Subject: Rig for culturing tubular grafts

Hello,

We are a tissue engineering group and need a motor-driven culture rig, a bioreactor that turns a tubular airway graft about its own axis in a bath while medium flows through its bore. Today we turn grafts by hand, and cells settle on one side. We would build five rigs a year for our own experiments and look after them ourselves.

The grafts are 60 mm long, 23.6 mm in bore at the ends, 31 mm outside at the ends and 27 mm at the waist, and up to 50 g wet. They are soft, so the drive must not twist them. We need 1 to 20 rpm, with 0.5 N·m available at the graft. The outside should be wetted and aired in every turn. Medium is expensive, so the bath may hold at most 1 litre. Through the bore we pump 20 mL/min at up to 0.2 bar, without trapped air. Our pump hoses are plain 3.2 x 1.6 mm silicone tube; they should come off the rig at Luer locks, and they must not wind up.

A culture runs for up to four weeks without a stop, in a 37 °C warm room. What touches medium must survive steam at 121 °C or be a cheap throw-away item. We want to empty the bath where it stands, and to change a graft without realigning anything.

The rig gets 600 x 400 mm of bench, not counting hoses, leads and electrics, which may stand beside it. One person carries everything, so 12 kg at most. Near liquid we allow only 24 V. It needs a stop button, and releasing that button must not start the motor.

Our own mechanical workshop will make it: one machinist, and no money for moulds. We aim at 2,500 euros a rig, with parts and workshop time.

Regards,
the airway group

---

**What the culture asks of the machine**

The graft weighs 0.5 N and needs 0.5 N·m at 20 rpm, about 1 W. Power is easy. The hard parts are a shaft that turns below the liquid, medium that passes through it, and four weeks of running: 20 x 60 x 24 x 28 = 806,000 turns.

**Shafts below the liquid**

With the level below the shafts, no seal would be needed. But the shafts are 23.8 mm across where they are wet, and the graft's waist is 27 mm, so the graft would dip by only 1.6 mm. I put the level 9.5 mm above the axis instead and seal both shafts. The waist then spends a quarter of each turn in air.

The cage that holds the graft has discs of 66 mm. With 5 mm below them and a 6.5 mm floor, the axis lies 44.5 mm above the block's underside. A pocket of 166 x 158 mm at full depth would hold 1.25 L at this level. A stepped pocket keeps the width for hands at the top only: a shelf, a trough 82 mm wide, and a well of 110 x 82 mm under the cage. It holds 0.73 L.

A tank of thin sheet would need thick bosses for seals and bearing screws, and has joints below the liquid. The bath is therefore milled from one slab, with end walls of 47 mm. In polypropylene it weighs about 3.3 kg. Aluminium would weigh about 9.8 kg and take the rig past 12 kg.

**A cage takes the torque, not the graft**

If one end were driven and the graft dragged the other round, the far seal and bearings would twist it. Two acetal ends are therefore joined by two 316 stainless rods, 9.5 mm thick and 46 mm apart, which clear the graft by 2.7 mm. The graft is tied over a spigot on each end.

A hexagon on each shaft's nose, 18.6 mm across flats, enters a 19 mm socket in the cage. A cross pin would need tools inside the bath; a hexagon only needs a push.

**Driving past a fluid port**

A motor in line with the shaft would sit where medium has to leave. It would also bring the length to 562 mm, which leaves 38 mm for a coupling and a side-entry union. The motor therefore stands at the front right corner and drives by belt.

A toothed belt would have to be slackened at the motor for every graft change. A solid 6 mm polyurethane cord is simply stretched over the rim. It runs on pitch diameters of 40 and 70 mm, a ratio of 7 to 4. The load needs 0.5 / 0.035 = 14 N of belt pull, against a working pull of 28 N.

A stock NEMA 23 stepper holds 1.4 N·m and has to give 0.5 / 1.75 = 0.29 N·m plus drag. It runs slowly without a gearbox, and its pulses set the speed without a sensor: 47 to 933 a second for 1 to 20 rpm. I estimate that it stalls at 1.9 N·m at the graft. The highest torsion in a shaft is then 1.8 MPa, at the nose hexagon over its 11.4 mm bore.

Two strands at about 38 N pull 41.5 mm outside the last bearing. That bends the 24.92 mm journal with 76 x 41.5 / 1443 = 2.2 MPa, against a yield strength of about 70 MPa for PPSU. Fatigue at the edges of the grub screws' groove still has to be worked out. Stainless shafts would be stiffer, but take longer to drill deep.

The outer end holds a G1/4 port, 13.16 mm across, under the pulley. The pulley's 20 mm hexagon leaves 3.4 mm of wall there. A 20 mm shaft, scaled down, would leave 1.4 mm. The hexagon also keeps screws off that wall.

**Four bearings in one line**

Each stub shaft needs two bearings, because one self-aligning insert would let it tilt. Machined housings would be more exact, but the cost aim decides for bought size 205 units: a flange unit on the bath wall and a pillow block 40 mm further out.

Their moulded housings aren't accurate, so nothing is located on them. The flange units shift 1 mm on their screws, the pillow blocks 3.5 mm across, and shims set the height. A ground 25 mm bar, centred by a ring in each bath wall, lines up all four while they are tightened. Screws with 1 mm of play wouldn't bring a flange unit back to its place, so two 4 mm pins, drilled through it into the bath wall while the bar holds it, do.

**What gets past a seal**

A lip seal runs on a ground stainless sleeve on each shaft. The ring that centres the bar is also a lantern: leaked medium falls through its holes to a weep hole and out on the base, before it reaches the bearing.

**Medium in, air out**

Medium enters at the left and leaves at the right. The drilled shafts alone would hold 33 mL. A silicone liner of 4 mm free bore cuts that to 4 mL at most. Each spigot opens sideways, close to the graft's wall, and the two openings face opposite ways. Once a turn the outlet is at the top while the inlet is at the bottom, so air leaves with the flow. Luer swivels keep the hoses from winding up, and tape to the bench holds their bodies still.

**Making five a year**

Nothing needs a mould. Block, base, lid, belt guard and risers are milled; shafts, cage ends, rods, lantern rings and pulleys are turned. Seal retainers and the motor bracket are laser-cut, and the bracket is folded. The base is polypropylene like the block, so both grow alike at 37 °C.

**Leads and the stop**

The motor leads hang in a tied loop before the base and run to a driver beside the rig. The stop button opens both 24 V leads. A self-holding relay on the interface board drops with them, and only reset and then run start the motor again. The relay, both buttons and the speed trimmer sit on that board. Its tracks and smallest parts, among them the transistor that switches the relay's coil, aren't modelled.

**Assembly and changing a graft**

The block is dowelled and bolted to the base. The flange units are set on the bar and pinned before the pillow blocks stand in the drill's way; then these are set too, and the bar is drawn out. The cage is built aside with its graft and laid on two saddles, 0.5 mm below its running place. The motor is bolted on next, as the drive shaft passes through its bracket. The shafts are pushed in from outside; belt, guard, lid and hoses follow.

For a new graft, drain the bath, free the swivels' tape, take off the lid, the guard and the belt, loosen the pillow blocks' grub screws and draw each shaft back 17.5 mm to its stop. The guard passes over the right swivel and stays on its hose. The nose reaches 16.5 mm into the cage, so it comes free by 1 mm. The housings stay put.

**Check against the brief**

- Graft size and 50 g: met. The 23.6 mm bore stretches over 24 mm spigots, between discs 76 mm apart. Belt pull, not the graft, loads the shafts: 76 N against 0.5 N.
- 1 to 20 rpm: met by pulse rate; belt creep is to be timed over ten turns.
- 0.5 N·m: to be tested. The drive is rated at 0.95 N·m at the pulley, which leaves 0.45 N·m for the drag of seals, bearings and swivels.
- No twist from the drive: met. The rods carry the torque: 0.5 N·m puts 11 N across each and bends it by about 0.02 mm at most.
- Wetted and aired each turn: met with the level at the port. The lid's holes leave the bath open to the air, so evaporation has to be topped up.
- Bath of 1 L at most: met, 0.73 L.
- 20 mL/min at 0.2 bar: not shown. 445 mm of 1.6 mm hose takes 0.65 kPa and the fittings a little more, against 20 kPa. But pressed from 12 to 11.4 mm at its drawn length, the liner keeps only 1.4 mm of its bore, and a tube 0.1 mm thicker, or steam heat, would close it. The nose bore has to be widened; the outer part's 11.8 mm would leave 3.4 mm. The liner's bore once fitted is to be measured.
- No trapped air: to be tested.
- Hoses: met. They push onto the swivels' barbs, on the left by way of a union and a short link hose, and the swivels come off the shafts at Luer locks.
- Four weeks at 37 °C: to be tested. The motor pulley is only 6.7 cord diameters, so the cord is a wear part; its maker has to say whether it lasts 1.4 million motor turns, or the pulleys must grow. Creep may move the right pillow block by an estimated 0.3 mm and push the shaft off centre in its seal, by 0.3 x 35 / 40 = 0.26 mm. If the seal's data sheet allows less, that block needs a metal housing.
- Steam at 121 °C: to be tested. The Luer fittings are throw-away items. Steaming the block means lifting it off the base with the flange units on it, removing these, putting them back on their pins and trying the bar. In place they can't come off: they need 11 mm to clear the pins, and the pillow blocks leave them 6 mm. The bar decides what follows; if it binds, the bearings have to be set again.
- Emptying in place: met down to the last 2 mm, about 18 mL, which has to be sucked out from above.
- Graft change without realigning: missed whenever the block is steamed in between, otherwise met. The pins bring the flange units back to the same place; whether the bar still slides through after steaming has to be tested. The group has yet to be asked if it can live with that check; if not, the bearings must come off the bath wall.
- 600 x 400 mm: met, 543 x 323 mm over the fittings, and 578 mm long with both shafts drawn back.
- 12 kg: met, an estimated 10.0 kg with electrics, guard and lid.
- 24 V: met on the rig. The desk supply takes mains voltage and has to stand clear of liquid.
- Stop without restart: planned in the circuit, to be tested on each rig.
- 2,500 euros: not costed; parts and workshop hours have to be priced before release. Bought bearing units, a stock motor, a plain cord and mould-free parts serve it.

With an open belt and bath, fingers could be caught at the pulleys and between the turning cage and the bath. A screwed-on guard of polypropylene covers the belt and both pulleys. A shell alone would leave the belt open behind, where 60 mm lie between the pillow block's ring and the motor, so the motor bracket's upright is widened to close it. The cord is held by its weld alone: the head of a tie round it would pass 40.85 mm from the driven pulley's axis, and the guard's inner faces lie 40.5 mm above and below that axis. A screwed-on lid of polypropylene, 10 mm thick, covers the bath. The discs stand 44.5 + 33 - 75 = 2.5 mm above the 75 mm block and would rub on a flat lid, so it is milled out 5 mm deep over them. Its six holes for air and topping up are 8 mm wide, too small for a finger. Guard and lid cost time at each graft change. The laboratory has to provide clean air.

design.py (build123d, millimetres) builds the pieces and their assembly, and ends with product, the parts list, where each made piece names the folder of its shop programs. Its other words: bodies: what moves as one, the first standing still; joins: how the copies of a body hold; joints: a tree, each at 0 in the pose drawn; holds_by: the pair that keeps a setting, or hand, or load; stops: copies that meet at the end of a range; couples: gears, screws, belts and cables; cables: drawn only; order: each copy with the way it comes from, and how far; show: about six seconds of the product at work; beside: lies by the product; in_place: wound, tied or threaded where it sits; yearly: how many are made in a year; spec: the ratings, loads, sizes and flows of such a product; drives: what moves each axis; tools: tool points with their payload. Part 1 of 3:

FILE: design.py
"""Rotating, perfused culture rig for a tubular graft: a stepper turns a cage between two hollow shafts in a bath."""
import math

from build123d import *


# Base plate
FOOT_H, FOOT_SEAT = 10, 2.8  # rubber feet, which leave room for a spanner under the base
BASE_L, BASE_W, BASE_T, BASE_CORNER = 412, 294, 12.7, 3
BASE_Y = -3  # the plate's middle lies a little in front of the shafts
DECK = FOOT_H + BASE_T
FEET = [(x, BASE_Y + y) for x in (-135, 135) for y in (-125, 125)]
FOOT_TAP, FOOT_DRILL = 10.3, 11.4  # depths of their M4 holes
M8_CLEAR, M5_CLEAR, M4_CLEAR = 9, 5.5, 4.5
WASHER_SEAT, WASHER_SUNK = 25, 2  # sunk washers spread the M8 bolts' load on the plastic: 5 MPa at 2 kN
BRACKET_WASHER = 1.2  # under the bracket's bolts, whose tips stay 1.7 below the motor

# Bearing units of size 205: pillow block with bolts 105 apart, oval flange with bolts 99 apart
PILLOW_X, PILLOW_H, PILLOW_BOLTS = 187, 36.5, 105
PILLOW_L, PILLOW_W, PILLOW_FOOT, PILLOW_BODY, HOUSING_D = 129, 29, 16, 21, 67
FLANGE_BOLTS, FLANGE_L, FLANGE_T, FLANGE_HUB, FLANGE_MID = 99, 124, 14, 27, 16
RING_BORE, RING_D, RING_SHORT, RING_LONG, OUTER_D, OUTER_W = 25, 33.7, 14.3, 19.8, 52, 17
SEAT_MOUTH = 49.5  # the outer ring is spherical, and aligns itself in its seat
GRUB_AT, GRUB_APART = RING_LONG - 5, 120
BAND_W, BAND_H, BAND_SPAN = 15, 0.6, 116  # the raised band over a pillow block's crown
PILLOW_NIPPLE, FLANGE_NIPPLE, FLANGE_NIPPLE_AT = 33, 45, 20  # lean from upright; height over the flange's back
PILLOW_WASHER = 3  # thick enough to bridge the slots
PILLOW_SLOT, FLANGE_HOLE = (15, 11), 10  # only their M8 bolts stand in them, so each housing can be shifted onto the shaft line
# Two pins bring a flange unit back to its place. Their holes are drilled through it with the setting bar in place; the bath wall holds half of each pin
FLANGE_PINS, PIN_D, PIN_L, PIN_TIGHT, PIN_SLIP, PIN_CLEAR = [(40, 12), (-40, -12)], 4, 24, 3.92, 4.03, 6
PILLOW_BLEND, FLANGE_BLEND = 4, 5  # where the ring meets the foot, and the hub the flange
RISER_T, RISER_INSET, RISER_EDGE = 7.5, 2.5, 0.5
SHIM_T = 0.5  # the pack under a pillow block is made up to suit, from 0 to 1 in steps of 0.05
RISER_DOWELS = 60  # apart
RETAINER_T, RETAINER_BORE = 0.91, 42  # it keeps the lantern ring, and so the lip seal, in its seat
PILLOW_Z = DECK + RISER_T + SHIM_T
AXIS_H = RISER_T + SHIM_T + PILLOW_H  # the graft's axis over the base plate
AXIS_Z = DECK + AXIS_H
PILLOW_HOLES = [(x, y) for x in (-PILLOW_X, PILLOW_X) for y in (-PILLOW_BOLTS / 2, PILLOW_BOLTS / 2)]

# Bath block
BLOCK_L, BLOCK_W, BLOCK_H, BLOCK_CORNER, BLOCK_EDGE = 260, 258, 75, 5, 0.5
POCKET_L, POCKET_W, POCKET_CORNER, SHELF_DEEP = 166, 158, 7, 34
TROUGH_W, TROUGH_DEEP = 82, 50
WELL_L, WELL_DEEP = 110, 68.5  # the discs clear its floor by 5
SADDLE_L, SADDLE_W, SADDLE_DEEP, SADDLE_GAP = 10, 16, 42, 0.5  # under the hubs: they carry the loose cage within reach of the shafts' lead-ins
WALL_BORE = 30  # 3 clear round the shaft, so that it rinses and drains
PILOT_D, PILOT_DEEP = 54, 13  # seat of the lantern ring, bored in line with the seal's
SEAL_D, SEAL_W, SEAL_DEEP, LIP_AT = 40, 7, PILOT_DEEP + 7.3, 5  # seat of a lip seal 24 x 40 x 7
SEAL_X = BLOCK_L / 2 - SEAL_DEEP + SEAL_W  # the seal's dry side
WEEP_D, WEEP_AT, WEEP_CHANNEL = 5.8, 8, (12.7, 2)  # what passes a seal runs out on the base, under the flange unit
WEEP_X, WEEP_DEEP = BLOCK_L / 2 - WEEP_AT, AXIS_H - PILOT_D / 2 + 2
INSERT_D, INSERT_PITCH, INSERT_L, INSERT_TAP, INSERT_DRILL = 12, 1.5, 15, 18, 22
BLOCK_SCREWS = [(x, y) for x in (-118, 118) for y in (-56, 56)]  # beside the pillow blocks' bolts, so that the belt's pull doesn't peel the base off the block
DOWELS = [(0, -104), (0, 104)]
LID_L, LID_W, LID_T, LID_SCREWS = 186, 210, 10, [(-60, -93), (60, 93)]
LID_ROOM, LID_RISE = (100, 40), 5  # milled out over the discs, which stand 2.5 above the block
LID_HOLE, LID_PITCH = 8, (50, 110)  # for air and topping up, too small for a finger
BASE_DOWELS = DOWELS + [(x, s * RISER_DOWELS / 2) for x in (PILLOW_X, -PILLOW_X) for s in (-1, 1)]
DOWEL_D, DOWEL_L, DOWEL_OUT, DOWEL_TIGHT, DOWEL_SLIP = 6, 20, 7.3, 5.92, 6.03  # grooved where the base holds them
DOWEL_DEEP, DOWEL_PILOT = 10, 5.8
PORT_X, PORT_H = 10, 54
PORT_D, PORT_PITCH, PORT_DRILL, PORT_TAP, PORT_STEM = 7.94, 1.058, 6.9, 19, 17  # 5/16-24 UNF port of the Luer adapter
PORT_RING, PORT_CORD, PORT_RECESS, PORT_SUNK = 8, 1, 10.6, 0.8  # an O-ring under the adapter's flange, squeezed by a fifth
PIPE_D, PIPE_PITCH, PIPE_DRILL, PIPE_TAP, PIPE_STEM, PIPE_RECESS = 13.16, 1.337, 11.8, 16, 12, 17  # G1/4 (ISO 228) ports of drain and shafts
DRAIN_X, DRAIN_H, DRAIN_DEEP = 20, 12, (BLOCK_W - TROUGH_W) / 2 + 3  # through the rear wall, its lowest edge just under the well's floor
FLANGE_X = BLOCK_L / 2 + RETAINER_T

# Lantern ring: it drains the room between seal and bearing. Its web centres a ground setting bar of 25 h6 on the seal's seat while the four housings are shimmed and tightened
LANTERN_PLAY, LANTERN_L, LANTERN_EDGE = 0.04, PILOT_DEEP - 0.1, 0.5
LANTERN_ROOM, LANTERN_WEB, LANTERN_WEB_T = 35, RING_BORE + LANTERN_PLAY, 3
LANTERN_GROOVE, LANTERN_HOLE, LANTERN_HOLES, LANTERN_AT = (46, 5), 4, 6, PILOT_DEEP - WEEP_AT

# Cage
DISC_X, DISC_D, DISC_T, DISC_EDGE = 38, 66, 6.5, 1.5
COLLAR_D, COLLAR_L, HUB_D, HUB_L = 28, 15, 26, 31
HUB_X = DISC_X + HUB_L
HEX_CORNER, HEX_EDGE = 2.5, 0.5  # corner radius and lead-in of the hexagons that carry the torque
SOCKET_AF, SOCKET_DEEP, GLAND_D, GLAND_DEEP = 19, 10, 16.8, 17  # hexagon socket for a shaft's nose; the free O-ring passes its flats 0.8 clear, into the round bore behind
ROD_R, ROD_D, ROD_THREAD, ROD_STUD, ROD_HOLE, ROD_RELIEF = 23, 9.525, 6, 14.5, 6.2, (4.6, 2)  # 3/8 inch bar
# The cage end's bore is blind. Its one opening to the lumen lies on the spigot's cone, beside the graft's wall and in line with a tie rod:
# the outlet comes to the top once a turn, as the inlet comes to the bottom, and takes the air out with the flow
CAGE_BORE, CAGE_BORE_DEEP, OPENING_D, OPENING_AT = 5.2, 34, 3, 20
CORD_BORE, CORD, RING_DEEP = 14, 1.5, 1.2  # O-rings of noses and G1/4 ports, squeezed by a fifth
SPIGOT_D, SPIGOT_SEAT, SPIGOT_L, SPIGOT_NOSE = 24, 16, 25.5, (21.5, 18)  # one piece with the disc, so that no thread lies open to the lumen
TIE_AT, TIE_GROOVE, TIE_D, TIE_BITE = 11.5, (23, 3), 0.6, 0.5  # the graft's tie and the groove under it
GRAFT_L, GRAFT_END, GRAFT_WAIST = 60, 31, 27

# Shafts: nose and tip from the shoulder that bears on the hub, the X and END values from the graft's middle
SHAFT_D, WET_D = 24.92, 23.8  # the journal still slides in its rings at 37 C and soaked, when it has grown by 0.045
TRACK_D, SLEEVE_D, SLEEVE_BORE, SLEEVE_L = 24, 24.5, 23.94, 11  # the lip runs on a ground wear sleeve, which passes through the bearings
SLEEVE_X = SEAL_X - LIP_AT - SLEEVE_L / 2
NECK_D, NECK_X = 24.3, 130.5  # behind the sleeve; it runs clear of the lantern ring's web
NOSE_BORE, NOSE_BORE_DEEP, BORE_OVERLAP = 11.4, 91, 0.8  # the liner's bore is drilled from both ends, 8 diameters deep from each
# A thick silicone tube fills that bore and leaves a narrow passage, which the flow sweeps clear of air and cells, and which stays open when the tube swells in steam.
# It is drawn in stretched, so that it seals all round when let go, and cut flush with the tip; the adapter's stem presses on its other end
LINER_D, LINER_BORE, LINER_PRESSED = 12, 4, 0.5
NOSE_AF, NOSE_D, NOSE_L, NOSE_LEAD = SOCKET_AF - 0.4, 21, SOCKET_DEEP - 0.3, 1.7  # hexagon and its turned blank; the play lets the cage tilt by 1 degree on each nose
TIP_D, TIP_L = GLAND_D - 0.15, GLAND_DEEP - 0.5
GROOVE_D, GROOVE_W, GROOVE_AT = GLAND_D - 2 * RING_DEEP, 2, 13.5
# The pillow block locates each shaft by two grub screws in a ring groove. The flange bearing floats: one dog screw drives its ring from a keyway, whose ends stop the shaft's stroke.
LOCK_X, LOCK_D, LOCK_W = PILLOW_X + GRUB_AT, 23.6, 8
DOG_X, DOG_TIP, KEYWAY_W, KEYWAY_FLOOR, STROKE = FLANGE_X + FLANGE_MID + GRUB_AT, 9.9, 4.763, 9.7, TIP_L + 1
SEAT_AF, SEAT_D, STUB_D = 19.97, 22.6, 19.9  # the pulley's hexagon, its turned blank, and the end beyond it; no screw bears on the port's wall
CLIP_T, CLIP_GROOVE, CLIP_SLOT = 1.2, 19, 1.3  # circlip DIN 471 for a shaft of 20, which keeps the pulley on
CLIP_W, CLIP_LUG, CLIP_GAP, CLIP_HOLE = 2.6, 4, 3.6, 2
IDLE_END, DRIVE_END = 208, 237

# Belt drive, 7 to 4: the cord of 390 is stretched by 7.5 percent
BELT_D, BELT_X, PULLEY_W = 6, 228.5, 13
VEE_ANGLE, VEE_FLOOR = 40, 4.5  # the cord wedges between the flanks; the floor lies this far under its middle
BIG_D, BIG_PITCH = 76, 70
BIG_AF, BIG_RECESS, BIG_SUNK = SEAT_AF + 0.08, 30, 2  # its hexagon bore, and the recess for the circlip
SMALL_D, SMALL_PITCH, SMALL_SCREW = 44, 40, 4
PULLEY_X = BELT_X - PULLEY_W / 2
CLIP_X = PULLEY_X + PULLEY_W - BIG_SUNK

# Motor, NEMA 23: holes on a 47.14 square, pilot 38.1
MOTOR_X, MOTOR_Y, MOTOR_H = 218, -122, 36
MOTOR_Z = DECK + MOTOR_H
MOTOR_S, MOTOR_ARM, MOTOR_L, MOTOR_CAP, MOTOR_FLANGE = 56.4, 33, 76, 11, 5
MOTOR_BOLTS, MOTOR_PILOT, MOTOR_SHAFT, MOTOR_FLAT, MOTOR_OUT = 47.14, 38.1, 8, 3.5, 21
MOTOR_NOTCH, MOTOR_NOTCH_AT = (6.5, 3, 2), 17  # in the top edge of its flange
ROTOR_D, YOKE_D, POLE_W = 30, 46, 5
MOTOR_BEARINGS = (-9.5, 2.5 - MOTOR_L)  # two 608 bearings
MOTOR_HOLES = [(a * MOTOR_BOLTS / 2, b * MOTOR_BOLTS / 2) for a in (-1, 1) for b in (-1, 1)]
UPPER_HOLES, LOWER_HOLES = MOTOR_HOLES[1::2], MOTOR_HOLES[::2]  # the lower screws go in from the motor's side, their nuts set with thread locker
BELT_SPAN = math.hypot(MOTOR_Y, MOTOR_Z - AXIS_Z)
BELT_SLOPE = math.degrees(math.asin((BIG_PITCH - SMALL_PITCH) / 2 / BELT_SPAN))

# Motor bracket, from the foot of the motor's face
BRACKET_T, BRACKET_R, BRACKET_L, BRACKET_W, BRACKET_H, BRACKET_BORE, BRACKET_CORNER = 2.28, 2, 66, 65, 66, 38.5, 3
BRACKET_FLAT = BRACKET_W - 2 * (BRACKET_T + BRACKET_R)
BRACKET_NECK = BRACKET_T + BRACKET_R + 1.5  # height up to which the corners are relieved
CHEEK_END = -BRACKET_R - 2
CHEEK = [(-BRACKET_L, 12), (-26, 12), (-6, BRACKET_H - 4), (-0.5, BRACKET_H - 4), (-0.5, BRACKET_NECK), (CHEEK_END, BRACKET_NECK)]
NUT_X, NUT_PITCH, NUT_L, NUT_W, NUT_T, NUT_CORNER = -39, (30, 26), 44, 40, 4.76, 3  # tapped plate under the motor; its bolts are turned from below the base and set with thread locker
NUT_HOLES = [(a * NUT_PITCH[0] / 2, b * NUT_PITCH[1] / 2) for a in (-1, 1) for b in (-1, 1)]
BRACKET_SLOTS, SLOT_L = [(NUT_X + x, y) for x, y in NUT_HOLES], 11  # they set the belt's stretch once, between 6 and 9 percent
BRACKET_HOLES = [(MOTOR_X + x, MOTOR_Y + y) for x, y in BRACKET_SLOTS]

# Belt guard, from the foot of the motor's face: a shell on the bracket's upright, which is widened to close it behind
GUARD_L, GUARD_H, GUARD_T, GUARD_WALL, GUARD_POST = 199.5, 87, 24, 3, 10
GUARD_MID = (GUARD_L - BRACKET_W) / 2
GUARD_FLOOR = 3  # the upright's lower edge, clear of the cheek in the flat sheet
GUARD_BACK, GUARD_FRONT = 33, 26  # holes round the shaft and its adapter, with room for setting the belt's stretch
GUARD_SCREWS = [(GUARD_MID + a * (GUARD_L / 2 - 6.5), AXIS_H + b * (GUARD_H / 2 - 6.5)) for a, b in ((1, -1), (1, 1), (-1, 1))]  # a motor nut takes the fourth corner

# Luer fittings (ISO 80369-7 cone and lock thread), from the face that the adapter seats on
LUER_THREAD, LUER_PITCH, LUER_FROM, LUER_TO, LUER_BORE = 7.8, 2.5, 7, 14, 2
SWIVEL_D, SWIVEL_FROM, SWIVEL_TO, PORT_TO, BARB_L = 10, 20.5, 42, 37, 7
TUBE_D, TUBE_BORE = 3.2, 1.6
UNION_FROM, UNION_TO, UNION_BODY, UNION_PORT = Vector(-270, -7, 23), Vector(-288, -46, 6), 12, 5
UNION_WAY = (UNION_TO - UNION_FROM).normalized()
UNION_NUT = ((UNION_TO - UNION_FROM).length - UNION_BODY) / 2
UNION_GRIP = UNION_NUT + UNION_PORT

# Swivel strap: adhesive tape over the swivel's body and down to the bench; it keeps the body from turning, and gives way to all else
STRAP_T, STRAP_W, STRAP_AT = 0.25, 18, 30.5
STRAP_R, STRAP_LOOP, STRAP_LEAN, STRAP_FOOT = 0.5, SWIVEL_D / 2 + 0.03, 16, 42

# Electrics on the bench
DRIVER = Pos(284, -18, 0) * Rot(0, 0, 9)
DRIVER_L, DRIVER_W, DRIVER_H, DRIVER_PLATE, DRIVER_PLUG_Z = 118, 75.5, 34, 8, 15
POWER_POLES = [16.5 + 5 * k for k in range(6)]  # A+, A-, B+, B-, V+, 0 V
SIGNAL_POLES = [79.5 + 5 * k for k in range(6)]  # +5 V, direction, step, enable, and the two of the ready output
CONTROLLER = Pos(343.5, 32, 3) * Rot(0, 0, -5)
MODULE_L, MODULE_W, PCB_T, USB_Y, SOCKET_H, HEADER_H = 69, 53, 1.6, 11, 8.5, 2.5
SHIELD_L, SHIELD_W, SHIELD_X, SHIELD_CORNER = 62, MODULE_W, 2, 2
SHIELD = Pos(0, 0, PCB_T + SOCKET_H + HEADER_H)
# Socket rows of the Arduino Uno R3, 48.26 apart: the first pin from the USB end, the side, the number of pins
PIN_PITCH, HEADER_ROW, HEADER_DRILL = 2.54, 24.13, 1
UNO_ROWS = {"low digital": (45.72, 1, 8), "power": (27.94, -1, 8), "high digital": (18.8, 1, 10), "analogue": (50.8, -1, 6)}
SOCKETS = [(first - MODULE_L / 2 + (pins - 1) * PIN_PITCH / 2, side * HEADER_ROW, pins) for first, side, pins in UNO_ROWS.values()]
HEADERS = [(x + max(pins - 8, 0) * PIN_PITCH / 2, y, min(pins, 8)) for x, y, pins in SOCKETS]  # SDA and SCL stay free
TERMINAL_PITCH, TERMINAL_DRILL = 5, 1.3
TERMINAL_X, TERMINAL_POLES = -24.5, [14 - TERMINAL_PITCH * k for k in range(6)]
REAR_Y, REAR_POLES = 22, [-25.5 + TERMINAL_PITCH * k for k in range(3)]  # enable, and the driver's ready output
STOP = Pos(395, -160, 0)
STOP_S, STOP_BASE, STOP_BOX, STOP_GLAND, STOP_TRAVEL = 68, 27, 53, 20, 5
SUPPLY = Pos(460, -60, 0)
SUPPLY_L, SUPPLY_W, SUPPLY_H = 115, 50, 32
HOST_PLUG = Pos(385, 212, 4)

UP = (Align.CENTER, Align.CENTER, Align.MIN)
DOWN = (Align.CENTER, Align.CENTER, Align.MAX)


def sin(degrees):
    return math.sin(math.radians(degrees))


def cos(degrees):
    return math.cos(math.radians(degrees))


def half_section(*points):
    """A closed outline of (radius, z) points, to revolve about z."""
    with BuildSketch(Plane.XZ) as section:
        with BuildLine():
            Polyline(*points, close=True)
        make_face()
    return section.sketch


def groove_section(floor, width, z):
    """An outside groove, by its floor's diameter, to revolve about z."""
    return half_section((floor / 2, z - width / 2), (floor, z - width / 2), (floor, z + width / 2), (floor / 2, z + width / 2))


def hexagon(across_flats, z=0):
    with BuildSketch(Plane.XY.offset(z)) as outline:
        RegularPolygon(across_flats / 2, 6, major_radius=False)
    return outline.sketch


def drive_hexagon(across_flats, z=0):
    """A hexagon with round corners, as an end mill leaves it."""
    with BuildSketch(Plane.XY.offset(z)) as outline:
        RegularPolygon(across_flats / 2, 6, major_radius=False)
        fillet(outline.vertices(), HEX_CORNER)
    return outline.sketch


def oval(length, width, bolts):
    """The outline of a two-bolt flange."""
    ear, hub = (length - bolts) / 2, width / 2
    lean = math.degrees(math.asin((hub - ear) / (bolts / 2)))
    flank = [(hub * sin(lean), hub * cos(lean)), (bolts / 2 + ear * sin(lean), ear * cos(lean))]
    with BuildSketch() as outline:
        with BuildLine():
            for s in (1, -1):
                (ax, ay), (bx, by) = [(s * x, s * y) for x, y in flank]
                ThreePointArc((-ax, ay), (0, s * hub), (ax, ay))
                Line((ax, ay), (bx, by))
                ThreePointArc((bx, by), (s * length / 2, 0), (bx, -by))
                Line((bx, -by), (ax, -ay))
        make_face()
    return outline.sketch


# ---------------------------------------------------------------- made pieces


def make_base_plate():
    with BuildPart() as plate:
        with BuildSketch():
            with Locations((0, BASE_Y)):
                RectangleRounded(BASE_L, BASE_W, BASE_CORNER)
        extrude(amount=BASE_T)
        with Locations(*[Pos(x, y) * Rot(180, 0, 0) for x, y in BLOCK_SCREWS + PILLOW_HOLES]):
            CounterBoreHole(M8_CLEAR / 2, WASHER_SEAT / 2, WASHER_SUNK)
        with Locations(*BRACKET_HOLES):
            Hole(M5_CLEAR / 2)
        with Locations(*BASE_DOWELS):
            Hole(DOWEL_TIGHT / 2)
        with Locations(*FEET):
            Cylinder(2, FOOT_TAP, align=UP, mode=Mode.SUBTRACT)
            Cylinder(1.65, FOOT_DRILL, align=UP, mode=Mode.SUBTRACT)
    return plate.part


def make_bath_block():
    walls = [Location(Plane((s * BLOCK_L / 2, 0, AXIS_H), (0, 1, 0), (-s, 0, 0))) for s in (-1, 1)]  # z runs into the wall
    inserts = [Pos(x, y) for x, y in BLOCK_SCREWS] + [wall * Pos(s * FLANGE_BOLTS / 2, 0) for wall in walls for s in (-1, 1)]
    inserts += [Pos(x, y, BLOCK_H) * Rot(180, 0, 0) for x, y in LID_SCREWS]
    with BuildPart() as block:
        with BuildSketch():
            RectangleRounded(BLOCK_L, BLOCK_W, BLOCK_CORNER)
        extrude(amount=BLOCK_H)
        for length, width, deep in ((POCKET_L, POCKET_W, SHELF_DEEP), (POCKET_L, TROUGH_W, TROUGH_DEEP), (WELL_L, TROUGH_W, WELL_DEEP)):
            with BuildSketch(Plane.XY.offset(BLOCK_H)):
                RectangleRounded(length, width, POCKET_CORNER)
            extrude(amount=-deep, mode=Mode.SUBTRACT)
        chamfer(block.edges().group_by(Axis.Z)[-1], BLOCK_EDGE)
        with BuildSketch(Plane.XY.offset(BLOCK_H - TROUGH_DEEP)):  # saddles
            with GridLocations(WELL_L + SADDLE_L, 0, 2, 1):
                Rectangle(SADDLE_L, SADDLE_W)
        extrude(amount=TROUGH_DEEP - SADDLE_DEEP)
        with Locations(Pos(0, 0, AXIS_H) * Rot(0, 90, 0)):
            Cylinder(HUB_D / 2 + SADDLE_GAP, WELL_L + 2 * SADDLE_L + 2, mode=Mode.SUBTRACT)
        with Locations(*walls):
            Cylinder(WALL_BORE / 2, (BLOCK_L - POCKET_L) / 2 + 1, align=UP, mode=Mode.SUBTRACT)
            for bore, mouth, deep in ((PILOT_D, 0, PILOT_DEEP), (SEAL_D, PILOT_DEEP, SEAL_DEEP)):
                Cylinder(bore / 2, deep, align=UP, mode=Mode.SUBTRACT)
                with Locations((0, 0, mouth)):
                    Cone(bore / 2 + BLOCK_EDGE, bore / 2, BLOCK_EDGE, align=UP, mode=Mode.SUBTRACT)
            with Locations(*[(x, -y) for x, y in FLANGE_PINS]):
                Cylinder(PIN_TIGHT / 2, PIN_L / 2 + 1, align=UP, mode=Mode.SUBTRACT)
        with GridLocations(2 * WEEP_X, 0, 2, 1):
            Cylinder(WEEP_D / 2, WEEP_DEEP, align=UP, mode=Mode.SUBTRACT)
        with BuildSketch():
            with GridLocations(BLOCK_L, 0, 2, 1):
                SlotCenterToCenter(2 * WEEP_AT, WEEP_CHANNEL[0])
        extrude(amount=WEEP_CHANNEL[1], mode=Mode.SUBTRACT)
        with Locations(*inserts):
            Cylinder(INSERT_D / 2, INSERT_TAP, align=UP, mode=Mode.SUBTRACT)
            Cylinder((INSERT_D - INSERT_PITCH) / 2, INSERT_DRILL, align=UP, mode=Mode.SUBTRACT)
        with Locations(*DOWELS):
            Cylinder(DOWEL_SLIP / 2, DOWEL_DEEP, align=UP, mode=Mode.SUBTRACT)
            Cylinder(DOWEL_PILOT / 2, DOWEL_DEEP + 1, align=UP, mode=Mode.SUBTRACT)
            Cone(DOWEL_SLIP / 2 + BLOCK_EDGE, DOWEL_SLIP / 2, BLOCK_EDGE, align=UP, mode=Mode.SUBTRACT)
        with Locations(Pos(PORT_X, -BLOCK_W / 2, PORT_H) * Rot(-90, 0, 0)):
            Cylinder(PORT_RECESS / 2, PORT_SUNK, align=UP, mode=Mode.SUBTRACT)
            Cylinder(PORT_D / 2, PORT_TAP, align=UP, mode=Mode.SUBTRACT)
            Cylinder(PORT_DRILL / 2, (BLOCK_W - POCKET_W) / 2 + 1, align=UP, mode=Mode.SUBTRACT)
        with Locations(Pos(DRAIN_X, BLOCK_W / 2, DRAIN_H) * Rot(90, 0, 0)):
            Cylinder(PIPE_RECESS / 2, RING_DEEP, align=UP, mode=Mode.SUBTRACT)
            Cylinder(PIPE_D / 2, PIPE_TAP, align=UP, mode=Mode.SUBTRACT)
            Cylinder(PIPE_DRILL / 2, DRAIN_DEEP, align=UP, mode=Mode.SUBTRACT)
    return block.part


def make_bath_lid():
    with BuildPart() as lid:
        with BuildSketch():
            RectangleRounded(LID_L, LID_W, POCKET_CORNER)
            with Locations(*LID_SCREWS):
                Circle(M8_CLEAR / 2, mode=Mode.SUBTRACT)
            with GridLocations(*LID_PITCH, 3, 2):
                Circle(LID_HOLE / 2, mode=Mode.SUBTRACT)
        extrude(amount=LID_T)
        with BuildSketch():
            RectangleRounded(*LID_ROOM, POCKET_CORNER)
        extrude(amount=LID_RISE, mode=Mode.SUBTRACT)
    return lid.part


RISER_L, RISER_W = PILLOW_L - 2 * RISER_INSET, PILLOW_W - 2 * RISER_INSET


def make_riser():
    """A plain spacer. The pillow block's bolts are screwed through it and stand as studs, so that their nuts don't clamp the base plate."""
    with BuildPart() as riser:
        with BuildSketch():
            SlotOverall(RISER_L, RISER_W)
        extrude(amount=RISER_T)
        with GridLocations(PILLOW_BOLTS, 0, 2, 1):
            Hole(4)
        with Locations(Rot(180, 0, 0)), GridLocations(RISER_DOWELS, 0, 2, 1):
            CounterSinkHole(DOWEL_SLIP / 2, DOWEL_SLIP / 2 + RISER_EDGE, counter_sink_angle=90)
    return riser.part


LANTERN_D, WEB_AT = PILOT_D - LANTERN_PLAY, LANTERN_L - LANTERN_WEB_T
# Both from the face that keeps the seal in
LANTERN_OUTSIDE = [(LANTERN_D / 2 - LANTERN_EDGE, 0), (LANTERN_D / 2, LANTERN_EDGE), (LANTERN_D / 2, LANTERN_L - LANTERN_EDGE), (LANTERN_D / 2 - LANTERN_EDGE, LANTERN_L)]
LANTERN_INSIDE = [(LANTERN_ROOM / 2, 0), (LANTERN_ROOM / 2, WEB_AT), (LANTERN_WEB / 2 + LANTERN_EDGE, WEB_AT), (LANTERN_WEB / 2, WEB_AT + LANTERN_EDGE),
                  (LANTERN_WEB / 2, LANTERN_L - LANTERN_EDGE), (LANTERN_WEB / 2 + LANTERN_EDGE, LANTERN_L)]


def make_lantern_ring():
    with BuildPart() as ring:
        revolve(half_section(*LANTERN_OUTSIDE, *LANTERN_INSIDE[::-1]), Axis.Z)
        revolve(groove_section(*LANTERN_GROOVE, LANTERN_AT), Axis.Z, mode=Mode.SUBTRACT)
        with Locations((0, 0, LANTERN_AT)), PolarLocations(0, LANTERN_HOLES):
            with Locations(Pos(LANTERN_WEB / 2, 0) * Rot(0, 90, 0)):
                Cylinder(LANTERN_HOLE / 2, LANTERN_WEB, align=UP, mode=Mode.SUBTRACT)
    return ring.part


def make_seal_retainer():
    with BuildPart() as retainer:
        with BuildSketch():
            add(oval(FLANGE_L, HOUSING_D, FLANGE_BOLTS))
            Circle(RETAINER_BORE / 2, mode=Mode.SUBTRACT)
            with Locations(*FLANGE_PINS):
                Circle(PIN_CLEAR / 2, mode=Mode.SUBTRACT)
            with GridLocations(FLANGE_BOLTS, 0, 2, 1):
                Circle(M8_CLEAR / 2, mode=Mode.SUBTRACT)
        extrude(amount=RETAINER_T)
    return retainer.part


# From the tip to the journal: lead-ins for the O-ring's bore, the socket, the lip seal, the wear sleeve and the bearings
TRACK_AT, TRACK_END, NECK_AT = SLEEVE_X - HUB_X, SLEEVE_X - HUB_X + SLEEVE_L + 0.5, NECK_X - HUB_X
NOSE_PROFILE = [(TIP_D / 2 - 0.7, -TIP_L), (TIP_D / 2, 1.5 - TIP_L), (TIP_D / 2, -NOSE_L), (NOSE_D / 2 - NOSE_LEAD, -NOSE_L), (NOSE_D / 2, NOSE_LEAD - NOSE_L), (NOSE_D / 2, 0),
                (WET_D / 2 - 0.6, 0), (WET_D / 2, 2), (WET_D / 2, TRACK_AT - 1), (TRACK_D / 2, TRACK_AT), (TRACK_D / 2, TRACK_END), (NECK_D / 2, TRACK_END + 0.5),
                (NECK_D / 2, NECK_AT), (SHAFT_D / 2, NECK_AT + 2)]
IDLE_L, DRIVE_L, SEAT_AT, CLIP_AT = IDLE_END - HUB_X, DRIVE_END - HUB_X, PULLEY_X - HUB_X, CLIP_X - HUB_X
IDLE_TAIL = [(SHAFT_D / 2, IDLE_L - 0.8), (SHAFT_D / 2 - 0.8, IDLE_L)]
DRIVE_TAIL = [(SHAFT_D / 2, SEAT_AT - 0.3), (SHAFT_D / 2 - 0.3, SEAT_AT), (SEAT_D / 2, SEAT_AT), (SEAT_D / 2, CLIP_AT - 0.8), (SEAT_D / 2 - 0.8, CLIP_AT), (STUB_D / 2, CLIP_AT),
              (STUB_D / 2, DRIVE_L - 0.5), (STUB_D / 2 - 0.5, DRIVE_L)]
LOCK_AT, DOG_AT = LOCK_X - HUB_X, DOG_X - HUB_X
# Across flats, from, to
NOSE_HEXAGON, SEAT_HEXAGON = (NOSE_AF, -NOSE_L, 0), (SEAT_AF, SEAT_AT, CLIP_AT)
CENTRE_D = NOSE_BORE + 1.2  # 60 degree centre in the tip, which also leads the liner in


def hollow_shaft(tail, *hexagons):
    end = tail[-1][1]
    with BuildPart() as shaft:
        revolve(half_section((0, -TIP_L), *NOSE_PROFILE, *tail, (0, end)), Axis.Z)
        revolve(groove_section(GROOVE_D, GROOVE_W, -GROOVE_AT), Axis.Z, mode=Mode.SUBTRACT)
        revolve(groove_section(LOCK_D, LOCK_W, LOCK_AT), Axis.Z, mode=Mode.SUBTRACT)
        with Locations((0, 0, -TIP_L)):
            Cylinder(NOSE_BORE / 2, NOSE_BORE_DEEP, align=UP, mode=Mode.SUBTRACT)
            Cone(CENTRE_D / 2, 0, CENTRE_D * cos(30), align=UP, mode=Mode.SUBTRACT)
        with Locations((0, 0, end)):
            Cylinder(PIPE_RECESS / 2, RING_DEEP, align=DOWN, mode=Mode.SUBTRACT)
            Cylinder(PIPE_D / 2, PIPE_TAP, align=DOWN, mode=Mode.SUBTRACT)
            Cylinder(PIPE_DRILL / 2, TIP_L + end - NOSE_BORE_DEEP + BORE_OVERLAP, align=DOWN, mode=Mode.SUBTRACT)
        with BuildSketch(Plane.YZ.offset(KEYWAY_FLOOR)):
            with Locations((0, DOG_AT - STROKE / 2)):
                SlotCenterToCenter(STROKE, KEYWAY_W, rotation=90)
        extrude(amount=SHAFT_D, mode=Mode.SUBTRACT)
        for across_flats, start, stop in hexagons:
            with BuildSketch(Plane.XY.offset(start)):
                Circle(SHAFT_D)
                add(drive_hexagon(across_flats), mode=Mode.SUBTRACT)
            extrude(amount=stop - start, mode=Mode.SUBTRACT)
    return shaft.part


def make_drive_shaft():
    with BuildPart() as shaft:
        add(hollow_shaft(DRIVE_TAIL, NOSE_HEXAGON, SEAT_HEXAGON))
        revolve(groove_section(CLIP_GROOVE, CLIP_SLOT, CLIP_AT + CLIP_SLOT / 2), Axis.Z, mode=Mode.SUBTRACT)
    return shaft.part


def make_idle_shaft():
    return hollow_shaft(IDLE_TAIL, NOSE_HEXAGON)


# From the hub's end to the disc's outer face
CAGE_HUB = [(HUB_D / 2 - 0.5, HUB_L), (HUB_D / 2, HUB_L - 0.5), (HUB_D / 2, COLLAR_L), (COLLAR_D / 2 - 0.5, COLLAR_L), (COLLAR_D / 2, COLLAR_L - 0.5), (COLLAR_D / 2, DISC_T)]
# From the socket's floor inward: the O-ring's lead-in of 20 degrees, and its bore
CAGE_GLAND = [(GLAND_D / 2 + 0.6, HUB_L - SOCKET_DEEP), (GLAND_D / 2, HUB_L - SOCKET_DEEP - 1.6), (GLAND_D / 2, HUB_L - GLAND_DEEP)]
# From the disc's inner face to the spigot's end
CONE_FROM, CONE_TO = SPIGOT_SEAT + 2, SPIGOT_L - 0.5
SPIGOT_BODY = [(SPIGOT_D / 2, 0), (SPIGOT_D / 2, -SPIGOT_SEAT), (SPIGOT_NOSE[0] / 2, -CONE_FROM), (SPIGOT_NOSE[1] / 2, -CONE_TO), (SPIGOT_NOSE[1] / 2 - 0.5, -SPIGOT_L)]
# The opening is drilled square to the cone, as far as the axis; z points out of it
CONE_TAPER = (SPIGOT_NOSE[0] - SPIGOT_NOSE[1]) / 2 / (CONE_TO - CONE_FROM)
OPENING_R = SPIGOT_NOSE[0] / 2 - CONE_TAPER * (OPENING_AT - CONE_FROM)
OPENING, OPENING_DEEP = Plane((OPENING_R, 0, -OPENING_AT), z_dir=(1, 0, -CONE_TAPER)), OPENING_R * math.hypot(1, CONE_TAPER)


def make_cage_end():
    with BuildPart() as end:
        revolve(half_section(*CAGE_HUB, (DISC_D / 2, DISC_T), (DISC_D / 2, 0), *SPIGOT_BODY, (0, -SPIGOT_L), (0, HUB_L)), Axis.Z)
        fillet(end.edges().filter_by(GeomType.CIRCLE).group_by(SortBy.RADIUS)[-1], DISC_EDGE)
        revolve(groove_section(*TIE_GROOVE, -TIE_AT), Axis.Z, mode=Mode.SUBTRACT)
        extrude(drive_hexagon(SOCKET_AF, HUB_L), amount=-SOCKET_DEEP, mode=Mode.SUBTRACT)
        chamfer(end.faces().sort_by(Axis.Z)[-1].inner_wires()[0].edges(), HEX_EDGE)
        revolve(half_section((0, HUB_L - SOCKET_DEEP), *CAGE_GLAND, (0, HUB_L - GLAND_DEEP)), Axis.Z, mode=Mode.SUBTRACT)
        with Locations((0, 0, HUB_L - GLAND_DEEP)):
            Cylinder(CAGE_BORE / 2, CAGE_BORE_DEEP, align=DOWN, mode=Mode.SUBTRACT)
        with Locations(OPENING):
            Cylinder(OPENING_D / 2, 2 * OPENING_DEEP, mode=Mode.SUBTRACT)
        with GridLocations(2 * ROD_R, 0, 2, 1):
            Hole(ROD_HOLE / 2)
    return end.part


def make_tie_rod():
    neck, relief, tip = ROD_RELIEF[0] / 2, DISC_X + ROD_RELIEF[1], DISC_X + ROD_STUD
    with BuildPart() as rod:
        revolve(half_section((0, 0), (ROD_D / 2, 0), (ROD_D / 2, DISC_X - 0.3), (ROD_D / 2 - 0.3, DISC_X), (neck, DISC_X), (neck, relief), (ROD_THREAD / 2, relief),
                             (ROD_THREAD / 2, tip - 0.7), (ROD_THREAD / 2 - 0.7, tip), (0, tip)), Axis.Z)
        mirror(about=Plane.XY)
    return rod.part


PULLEY_EDGE = 1.5


def vee_half_width(pitch, radius):
    """Half the groove's width at a radius; its flanks touch the cord, whose middle lies on the pitch circle."""
    return (BELT_D / 2 + (radius - pitch / 2) * sin(VEE_ANGLE / 2)) / cos(VEE_ANGLE / 2)


def pulley(outside, pitch):
    """A vee-grooved wheel for the round belt."""
    flank = [(r, vee_half_width(pitch, r)) for r in (pitch / 2 - VEE_FLOOR, outside / 2 + 1)]
    with BuildPart() as wheel:
        Cylinder(outside / 2, PULLEY_W)
        fillet(wheel.edges().filter_by(GeomType.CIRCLE), PULLEY_EDGE)
        revolve(half_section(*flank, *[(r, -z) for r, z in flank[::-1]]), Axis.Z, mode=Mode.SUBTRACT)
    return wheel.part


def make_driven_pulley():
    with BuildPart() as wheel:
        add(pulley(BIG_D, BIG_PITCH))
        extrude(drive_hexagon(BIG_AF), amount=PULLEY_W, both=True, mode=Mode.SUBTRACT)
        chamfer(wheel.faces().sort_by(Axis.Z)[0].inner_wires()[0].edges(), HEX_EDGE)
        with Locations((0, 0, PULLEY_W / 2)):
            Cylinder(BIG_RECESS / 2, BIG_SUNK, align=DOWN, mode=Mode.SUBTRACT)
    return wheel.part


SMALL_BORE = MOTOR_SHAFT + 0.02


def make_motor_pulley():
    """Its set screw goes in through the groove's floor"""
    with BuildPart() as wheel:
        add(pulley(SMALL_D, SMALL_PITCH))
        Hole(SMALL_BORE / 2)
        chamfer(wheel.edges().filter_by(GeomType.CIRCLE).filter_by(lambda e: e.is_closed).sort_by(SortBy.RADIUS)[:2], 0.5)
        with Locations(Rot(0, 90, 0)):
            Cylinder(SMALL_SCREW / 2, SMALL_D, align=UP, mode=Mode.SUBTRACT)
    return wheel.part


def make_motor_bracket():
    t, r, bend = BRACKET_T, BRACKET_R, BRACKET_T + BRACKET_R
    with BuildPart() as bracket:
        with BuildSketch(Plane.XZ) as angle:  # foot, and the bend into the upright
            Polygon((-BRACKET_L, 0), (t, 0), (t, BRACKET_NECK), (0, BRACKET_NECK), (0, t), (-BRACKET_L, t), align=None)
            fillet(angle.vertices().sort_by_distance((0, t, 0))[0], r)
            fillet(angle.vertices().sort_by_distance((t, 0, 0))[0], bend)
        extrude(amount=BRACKET_FLAT / 2, both=True)
        with BuildSketch(Plane.YZ) as upright:
            with Locations((GUARD_MID, GUARD_FLOOR)):
                Rectangle(GUARD_L, AXIS_H + GUARD_H / 2 - GUARD_FLOOR, align=(Align.CENTER, Align.MIN))
            Rectangle(BRACKET_W + 6, 2 * BRACKET_NECK, mode=Mode.SUBTRACT)
            fillet(upright.vertices().group_by(Axis.Y)[-1], BRACKET_CORNER)
            with Locations((-MOTOR_Y, AXIS_H)):
                Circle(GUARD_BACK / 2, mode=Mode.SUBTRACT)
            with Locations(*GUARD_SCREWS):
                Circle(2, mode=Mode.SUBTRACT)  # tapped M4
            with Locations((0, MOTOR_H)):
                Circle(BRACKET_BORE / 2, mode=Mode.SUBTRACT)
                with Locations(*MOTOR_HOLES):
                    Circle(M4_CLEAR / 2, mode=Mode.SUBTRACT)
        extrude(amount=t)
        for s in (-1, 1):
            with BuildSketch(Plane.YZ.offset(-BRACKET_L)):  # the bend into a cheek
                with Locations((s * BRACKET_FLAT / 2, bend)):
                    Circle(bend)
                    Circle(r, mode=Mode.SUBTRACT)
                    Rectangle(bend, bend, align=(Align.MIN if s > 0 else Align.MAX, Align.MAX), mode=Mode.INTERSECT)
            extrude(amount=BRACKET_L + CHEEK_END)
            with BuildSketch(Plane.XZ.offset(s * (BRACKET_W - t) / 2)):
                Polygon((CHEEK_END, bend), *CHEEK[::-1], (-BRACKET_L, bend), align=None)
            extrude(amount=t / 2, both=True)
        with BuildSketch():
            with Locations(*BRACKET_SLOTS):
                SlotOverall(SLOT_L, M5_CLEAR, rotation=90)
        extrude(amount=t, mode=Mode.SUBTRACT)
    return bracket.part


def make_belt_guard():
    with BuildPart() as guard:
        with BuildSketch():
            with Locations((GUARD_MID, AXIS_H)):
                RectangleRounded(GUARD_L, GUARD_H, BRACKET_CORNER)
        extrude(amount=GUARD_T)
        with BuildSketch() as hollow:
            with Locations((GUARD_MID, AXIS_H)):
                Rectangle(GUARD_L - 2 * GUARD_WALL, GUARD_H - 2 * GUARD_WALL)
            with Locations(*GUARD_SCREWS):
                Rectangle(GUARD_POST, GUARD_POST, mode=Mode.SUBTRACT)
            fillet(hollow.vertices(), BRACKET_CORNER)
        extrude(amount=GUARD_T - GUARD_WALL, mode=Mode.SUBTRACT)
        with Locations((-MOTOR_Y, AXIS_H)):
            Hole(GUARD_FRONT / 2)
        with Locations(*GUARD_SCREWS):
            Hole(M4_CLEAR / 2)
    return guard.part


def make_nut_plate():
    with BuildPart() as plate:
        with BuildSketch():
            RectangleRounded(NUT_L, NUT_W, NUT_CORNER)
        extrude(amount=NUT_T)
        with Locations(*NUT_HOLES):
            Hole(2.5)
    return plate.part


def make_interface_board():
    with BuildPart() as board:
        with BuildSketch():
            with Locations((SHIELD_X, 0)):
                RectangleRounded(SHIELD_L, SHIELD_W, SHIELD_CORNER)
            for x, y, pins in HEADERS:
                with Locations((x, y)), GridLocations(PIN_PITCH, 0, pins, 1):
                    Circle(HEADER_DRILL / 2, mode=Mode.SUBTRACT)
            with Locations(*[(TERMINAL_X, y) for y in TERMINAL_POLES], *[(x, REAR_Y) for x in REAR_POLES]):
                Circle(TERMINAL_DRILL / 2, mode=Mode.SUBTRACT)
        extrude(amount=PCB_T)
    return board.part


# ---------------------------------------------------------------- bearing units


def make_pillow_housing():
    hub, top = HOUSING_D / 2, PILLOW_H + HOUSING_D / 2
    shoulder = [(hub * cos(20), PILLOW_H + hub * sin(20)), (hub + 9, PILLOW_FOOT - 2), (hub + 9, 1)]
    with BuildPart() as saddle:
        with BuildSketch(Plane.YZ):
            with Locations((0, PILLOW_H)):
                Circle(hub)
            Polygon(*shoulder[::-1], *[(-y, z) for y, z in shoulder], align=None)
        extrude(amount=PILLOW_W / 2, both=True)
        with BuildSketch(Plane.XZ):  # it widens from the ring to the foot
            side = [(PILLOW_W / 2 - 1, 0), (PILLOW_W / 2 - 1, PILLOW_FOOT), (PILLOW_BODY / 2, PILLOW_H + 14), (PILLOW_BODY / 2, top + 1)]
            Polygon(*side, *[(-x, z) for x, z in side[::-1]], align=None)
        extrude(amount=PILLOW_L / 2, both=True, mode=Mode.INTERSECT)
        chamfer([e for e in saddle.edges() if e.bounding_box().max.Z > top - 1 and abs(e.center().X) > 5], 1.5)
        with BuildSketch(Plane.YZ) as hollows:  # a hollow between two ribs on each shoulder
            for s in (-1, 1):
                Polygon(*[(s * y, z) for y, z in ((hub, PILLOW_FOOT), (hub + 12, PILLOW_FOOT), (hub + 12, PILLOW_H + 9), (hub - 1, PILLOW_H + 9))[::s]], align=None)
            fillet(hollows.vertices().sort_by_distance((0, 0, 0))[:2], PILLOW_BLEND)
        extrude(amount=PILLOW_BODY / 2 - 2, both=True, mode=Mode.SUBTRACT)
    with BuildPart() as housing:
        with BuildSketch():
            SlotOverall(PILLOW_L, PILLOW_W, rotation=90)
        extrude(amount=PILLOW_FOOT)
        fillet(housing.edges().group_by(Axis.Z)[-1], 2)
        add(saddle.part)
        with BuildSketch(Plane.YZ):  # the band over the crown
            with Locations((0, PILLOW_H)):
                Circle(hub + BAND_H)
                Polygon((0, 0), *[(2 * hub * sin(a), 2 * hub * cos(a)) for a in (BAND_SPAN / 2, 0, -BAND_SPAN / 2)], align=None, mode=Mode.INTERSECT)
        extrude(amount=BAND_W / 2, both=True)
        with BuildSketch(Plane.YZ.offset(-OUTER_W / 2 - 0.2)):  # the notches through which the insert is put in
            with Locations((0, PILLOW_H)):
                Circle(OUTER_D / 2 + 3)
                Rectangle(HOUSING_D, OUTER_W + 1, mode=Mode.INTERSECT)
        extrude(amount=-PILLOW_W, mode=Mode.SUBTRACT)
        with Locations(Pos(0, 0, PILLOW_H) * Rot(0, 90, 0), Pos(0, 0, PILLOW_H) * Rot(0, -90, 0)):
            Hole(SEAT_MOUTH / 2)
            with Locations((0, 0, OUTER_W / 2 + 0.5)):
                Cone(SEAT_MOUTH / 2, SEAT_MOUTH / 2 + 5, 8, align=UP, mode=Mode.SUBTRACT)
        with Locations(Pos(0, 0, PILLOW_H) * Rot(0, 90, 0)):
            Sphere(OUTER_D / 2, mode=Mode.SUBTRACT)
        with BuildSketch():
            with GridLocations(0, PILLOW_BOLTS, 1, 2):
                SlotOverall(*PILLOW_SLOT, rotation=90)
        extrude(amount=PILLOW_FOOT, mode=Mode.SUBTRACT)
        with Locations(PILLOW_NIPPLE_SEAT):
            Cylinder(3, 6, align=DOWN, mode=Mode.SUBTRACT)
            Hole(1.5, 10)
    return housing.part


PILLOW_NIPPLE_SEAT = Pos(0, 0, PILLOW_H) * Rot(-PILLOW_NIPPLE, 0, 0) * Pos(0, 0, HOUSING_D / 2 + BAND_H)
FLANGE_NIPPLE_SEAT = Pos(0, 0, FLANGE_NIPPLE_AT) * Rot(0, 0, FLANGE_NIPPLE) * Rot(-90, 0, 0) * Pos(0, 0, HOUSING_D / 2)


def make_flange_housing():
    with BuildPart() as housing:
        extrude(oval(FLANGE_L, HOUSING_D, FLANGE_BOLTS), amount=FLANGE_T)
        fillet(housing.edges().group_by(Axis.Z)[-1], 1.5)
        with BuildPart() as hub:
            Cylinder(HOUSING_D / 2, FLANGE_HUB, align=UP)
            fillet(hub.edges().group_by(Axis.Z)[-1], 2.5)
        with BuildPart():  # the blend from the flange up into the hub
            extrude(oval(FLANGE_L - 3, HOUSING_D - 3, FLANGE_BOLTS), amount=FLANGE_T + FLANGE_BLEND)
            Cylinder(HOUSING_D / 2 + FLANGE_BLEND, FLANGE_HUB, align=UP, mode=Mode.INTERSECT)
            with Locations((0, 0, FLANGE_T + FLANGE_BLEND)):
                Torus(HOUSING_D / 2 + FLANGE_BLEND, FLANGE_BLEND, mode=Mode.SUBTRACT)
        Hole(SEAT_MOUTH / 2)
        with Locations((0, 0, FLANGE_MID)):
            Sphere(OUTER_D / 2, mode=Mode.SUBTRACT)
        with GridLocations(FLANGE_BOLTS, 0, 2, 1):
            Hole(FLANGE_HOLE / 2)
        with Locations(*FLANGE_PINS):
            Hole(PIN_SLIP / 2)
        with Locations(FLANGE_NIPPLE_SEAT):
            Cylinder(6, FLANGE_BLEND, align=UP, mode=Mode.SUBTRACT)
            Cylinder(3, 6, align=DOWN, mode=Mode.SUBTRACT)
            Hole(1.5, 10)
    return housing.part


def make_outer_ring():
    with BuildPart() as ring:
        Cylinder(OUTER_D, OUTER_W)
        Sphere(OUTER_D / 2, mode=Mode.INTERSECT)
        Hole(RING_D / 2 + 0.05)
        with Locations((0, 0, -OUTER_W / 2), (0, 0, OUTER_W / 2)):
            Cylinder(OUTER_D / 2 - 3.5, 2, mode=Mode.SUBTRACT)  # the seals lie a little deep
        with Locations((0, 0, 1 - OUTER_W / 2), (0, 0, OUTER_W / 2 - 1)):
            Torus(RING_D / 2 + 2.8, 0.7)  # a bead round each seal
    return ring.part


def make_pillow_shim():
    """Its slots are open to one side, so that leaves go in and out with the setting bar in place."""
    with BuildPart() as shim:
        with BuildSketch():
            SlotOverall(RISER_L, RISER_W)
            with Locations((0, -RISER_W / 2)), GridLocations(PILLOW_BOLTS, 0, 2, 1):
                SlotCenterToCenter(RISER_W, M8_CLEAR, rotation=90, mode=Mode.SUBTRACT)
        extrude(amount=SHIM_T)
    return shim.part


GRUB_HOLES = [Rot(0, 0, turn) * Pos(0, 0, GRUB_AT) * Rot(0, 90, 0) for turn in (0, GRUB_APART)]


def make_inner_ring():
    with BuildPart() as ring:
        with Locations((0, 0, -RING_SHORT)):
            Cylinder(RING_D / 2, RING_SHORT + RING_LONG, align=UP)
        Hole(RING_BORE / 2)
        chamfer(ring.edges().filter_by(GeomType.CIRCLE), 0.6)
        with Locations(*GRUB_HOLES):
            Cylinder(3, RING_D, align=UP, mode=Mode.SUBTRACT)
    return ring.part


def make_grease_nipple():
    with BuildPart() as nipple:
        revolve(half_section((0, -5.5), (3, -5.5), (3, 4), (2.4, 5.4), (2.4, 6.8), (3.25, 7.8), (3.25, 9), (1.6, 11.5), (0, 11.5)), Axis.Z)
        extrude(hexagon(7, 1), amount=3)
        with Locations((0, 0, 11.5)):
            Hole(1, 0.6)
    return nipple.part


def make_nipple_collar():
    with BuildPart() as collar:
        Cylinder(5.2, 1, align=UP)
        Hole(3)
    return collar.part


def make_nipple_cap():
    with BuildPart() as cap:
        with Locations((0, 0, 4)):
            Cylinder(4.6, 9, align=UP)
        fillet(cap.edges().group_by(Axis.Z)[-1], 1.2)
        Cylinder(4.6, 1, align=UP)
        with Locations((5, 0, 0)):
            Box(1.4, 3, 11, align=UP)  # the tether
        Cylinder(3, 1, align=UP, mode=Mode.SUBTRACT)
        with Locations((0, 0, 4)):
            Cylinder(3.25, 7.6, align=UP, mode=Mode.SUBTRACT)
    return cap.part


def make_lip_seal():
    r, out = SLEEVE_D / 2, SEAL_D / 2
    with BuildPart() as seal:
        revolve(half_section((out - 0.5, 0), (out, 0.7), (out, SEAL_W - 0.7), (out - 0.5, SEAL_W), (out - 2, SEAL_W), (out - 2, 2), (r + 2.1, 2), (r + 1.8, 3), (r + 2.5, 4.6),
                             (r + 2.1, 6.6), (r + 1.4, 6.6), (r - 0.2, LIP_AT + 0.2), (r - 0.2, LIP_AT - 0.2), (r + 1, 2), (r + 1.5, 0)), Axis.Z)
    return seal.part


def make_wear_sleeve():
    with BuildPart() as sleeve:
        revolve(half_section((SLEEVE_BORE / 2, 0), (SLEEVE_D / 2 - 0.15, 0), (SLEEVE_D / 2, 0.6), (SLEEVE_D / 2, SLEEVE_L), (SLEEVE_BORE / 2, SLEEVE_L)), Axis.Z)
    return sleeve.part


# ---------------------------------------------------------------- motor, shaft along +z from its face


def motor_outline(z):
    """The cross-shaped section, whose corners leave room for the screws."""
    with BuildSketch(Plane.XY.offset(z)) as cross:
        Rectangle(MOTOR_S, MOTOR_ARM)
        Rectangle(MOTOR_ARM, MOTOR_S)
        fillet(cross.vertices().sort_by_distance((0, 0, 0))[:4], 6)
        fillet(cross.vertices().sort_by_distance((0, 0, 0))[-8:], 2)
    return cross.sketch


def make_motor_front_cap():
    with BuildPart() as cap:
        with BuildSketch():
            RectangleRounded(MOTOR_S, MOTOR_S, 4)
            with Locations(*MOTOR_HOLES):
                Circle(2.55, mode=Mode.SUBTRACT)
        extrude(amount=-MOTOR_FLANGE)
        extrude(motor_outline(-MOTOR_CAP), amount=MOTOR_CAP - MOTOR_FLANGE)
        Cylinder(MOTOR_PILOT / 2, 1.6, align=UP)
        with Locations((MOTOR_NOTCH_AT, MOTOR_S / 2, 0)):
            Box(*MOTOR_NOTCH, align=(Align.CENTER, Align.MAX, Align.MAX), mode=Mode.SUBTRACT)
        revolve(half_section((14, -MOTOR_CAP), (YOKE_D / 2, -MOTOR_CAP), (YOKE_D / 2, -4), (14, -4)), Axis.Z, mode=Mode.SUBTRACT)
        with Locations((0, 0, MOTOR_BEARINGS[0] + 7)):
            Cylinder(11, MOTOR_CAP, align=DOWN, mode=Mode.SUBTRACT)
            Cylinder(7, 1, align=UP, mode=Mode.SUBTRACT)
        Hole(MOTOR_SHAFT / 2 + 0.5)
    return cap.part


LEAD_EXIT = Vector(-MOTOR_S / 2, -8, MOTOR_CAP / 2 - MOTOR_L + 1)


def make_motor_rear_cap():
    inner = MOTOR_CAP - MOTOR_L
    with BuildPart() as cap:
        extrude(motor_outline(-MOTOR_L), amount=MOTOR_CAP)
        chamfer(cap.edges().group_by(Axis.Z)[0], 0.6)
        revolve(half_section((14, inner), (14, 4 - MOTOR_L), (YOKE_D / 2, 4 - MOTOR_L), (YOKE_D / 2, inner)), Axis.Z, mode=Mode.SUBTRACT)
        with Locations((0, 0, MOTOR_BEARINGS[1])):
            Cylinder(11, MOTOR_CAP, align=UP, mode=Mode.SUBTRACT)
            Cylinder(7, 1, align=DOWN, mode=Mode.SUBTRACT)
        Hole(MOTOR_SHAFT / 2 + 0.5)
        with Locations(LEAD_EXIT):
            Box(20, 8, 4.4, mode=Mode.SUBTRACT)
        with Locations((0, 0, -MOTOR_L)), PolarLocations(26, 4, 28):  # sunk heads of the case screws
            Cylinder(2.4, 1, align=UP, mode=Mode.SUBTRACT)
    return cap.part


STACK_L = MOTOR_L - 2 * MOTOR_CAP


def make_motor_stator():
    with BuildPart() as stator:
        extrude(motor_outline(MOTOR_CAP - MOTOR_L), amount=STACK_L)
        with BuildSketch(Plane.XY.offset(MOTOR_CAP - MOTOR_L)):  # slots between eight poles
            Circle(YOKE_D / 2)
            Circle(ROTOR_D / 2 + 1.7, mode=Mode.SUBTRACT)
            with PolarLocations(19, 8):
                Rectangle(10, POLE_W, mode=Mode.SUBTRACT)
            with PolarLocations(ROTOR_D / 2 + 1, 8, 22.5):
                Rectangle(3, 2)
            Circle(ROTOR_D / 2 + 0.2)
        extrude(amount=STACK_L, mode=Mode.SUBTRACT)
    return stator.part

def make_motor_coil():
    with BuildPart() as coil:
        with BuildSketch(Plane.YZ.offset(ROTOR_D / 2 + 2)):
            with Locations((0, -MOTOR_L / 2)):
                RectangleRounded(POLE_W + 6, STACK_L + 8, 4)
                Rectangle(POLE_W, STACK_L, mode=Mode.SUBTRACT)
        extrude(amount=5)
    return coil.part


def make_motor_bearing():
    with BuildPart() as ring:
        Cylinder(11, 7, align=UP)
        Hole(6.3)
    return ring.part


def make_motor_rotor():
    cup = STACK_L / 2 - 2
    with BuildPart() as rotor:
        with Locations((0, 0, MOTOR_OUT)):
            Cylinder(MOTOR_SHAFT / 2, MOTOR_OUT + MOTOR_L - 1.5, align=DOWN)
        chamfer(rotor.edges().filter_by(GeomType.CIRCLE), 0.5)
        with Locations((MOTOR_FLAT, 0, MOTOR_OUT)):
            Box(MOTOR_SHAFT, MOTOR_SHAFT, 15, align=(Align.MIN, Align.CENTER, Align.MAX), mode=Mode.SUBTRACT)
        with Locations(*[(0, 0, z) for z in MOTOR_BEARINGS]):
            Cylinder(6.25, 7, align=UP)
        with Locations((0, 0, -MOTOR_L / 2)):
            Cylinder(ROTOR_D / 2 - 2, 3)  # the magnet
        for start, turn in ((1.5 - MOTOR_L / 2, 0), (-1.5 - MOTOR_L / 2 - cup, 3.6)):  # two cups of 50 teeth, half a tooth apart
            with BuildSketch(Plane.XY.offset(start)):
                Circle(ROTOR_D / 2)
                with PolarLocations(ROTOR_D / 2, 50, turn):
                    Rectangle(1.4, 1, mode=Mode.SUBTRACT)
            extrude(amount=cup)
    return rotor.part


def make_belt():
    big = (BIG_PITCH / 2 * sin(BELT_SLOPE), BIG_PITCH / 2 * cos(BELT_SLOPE))
    small = (BELT_SPAN + SMALL_PITCH / 2 * sin(BELT_SLOPE), SMALL_PITCH / 2 * cos(BELT_SLOPE))
    with BuildPart() as belt:
        with BuildLine() as middle:
            Line(big, small)
            ThreePointArc(small, (BELT_SPAN + SMALL_PITCH / 2, 0), (small[0], -small[1]))
            Line((small[0], -small[1]), (big[0], -big[1]))
            ThreePointArc((big[0], -big[1]), (-BIG_PITCH / 2, 0), big)
        with BuildSketch(Plane(origin=big, z_dir=(cos(BELT_SLOPE), -sin(BELT_SLOPE), 0))):
            Circle(BELT_D / 2)
        sweep(path=middle.wire())
    return belt.part


# ---------------------------------------------------------------- graft and fluid fittings


def make_graft():
    end, seat, bore = GRAFT_L / 2, DISC_X - SPIGOT_SEAT, SPIGOT_D / 2 - 0.2
    with BuildPart() as graft:
        with BuildSketch(Plane.XZ):
            with BuildLine():
                for s in (-1, 1):
                    Polyline((bore, s * seat), (bore, s * end), (GRAFT_END / 2 - 0.8, s * end), (GRAFT_END / 2, s * (end - 1.5)), (GRAFT_END / 2, s * (seat + 2)))
                ThreePointArc((GRAFT_END / 2, seat + 2), (GRAFT_WAIST / 2, 0), (GRAFT_END / 2, -seat - 2))
                ThreePointArc((bore, seat), (bore - 1.5, 0), (bore, -seat))
            make_face()
        revolve(axis=Axis.Z)
    return graft.part


def liner_length(shaft_length):
    return TIP_L + shaft_length - PIPE_STEM + LINER_PRESSED


def liner(shaft_length):
    with BuildPart() as tube:
        with BuildSketch(Plane.XY.offset(-TIP_L)):
            Circle(LINER_D / 2)
            Circle(LINER_BORE / 2, mode=Mode.SUBTRACT)
        extrude(amount=liner_length(shaft_length))
    return tube.part


def make_drive_liner():
    return liner(DRIVE_L)


def make_idle_liner():
    return liner(IDLE_L)
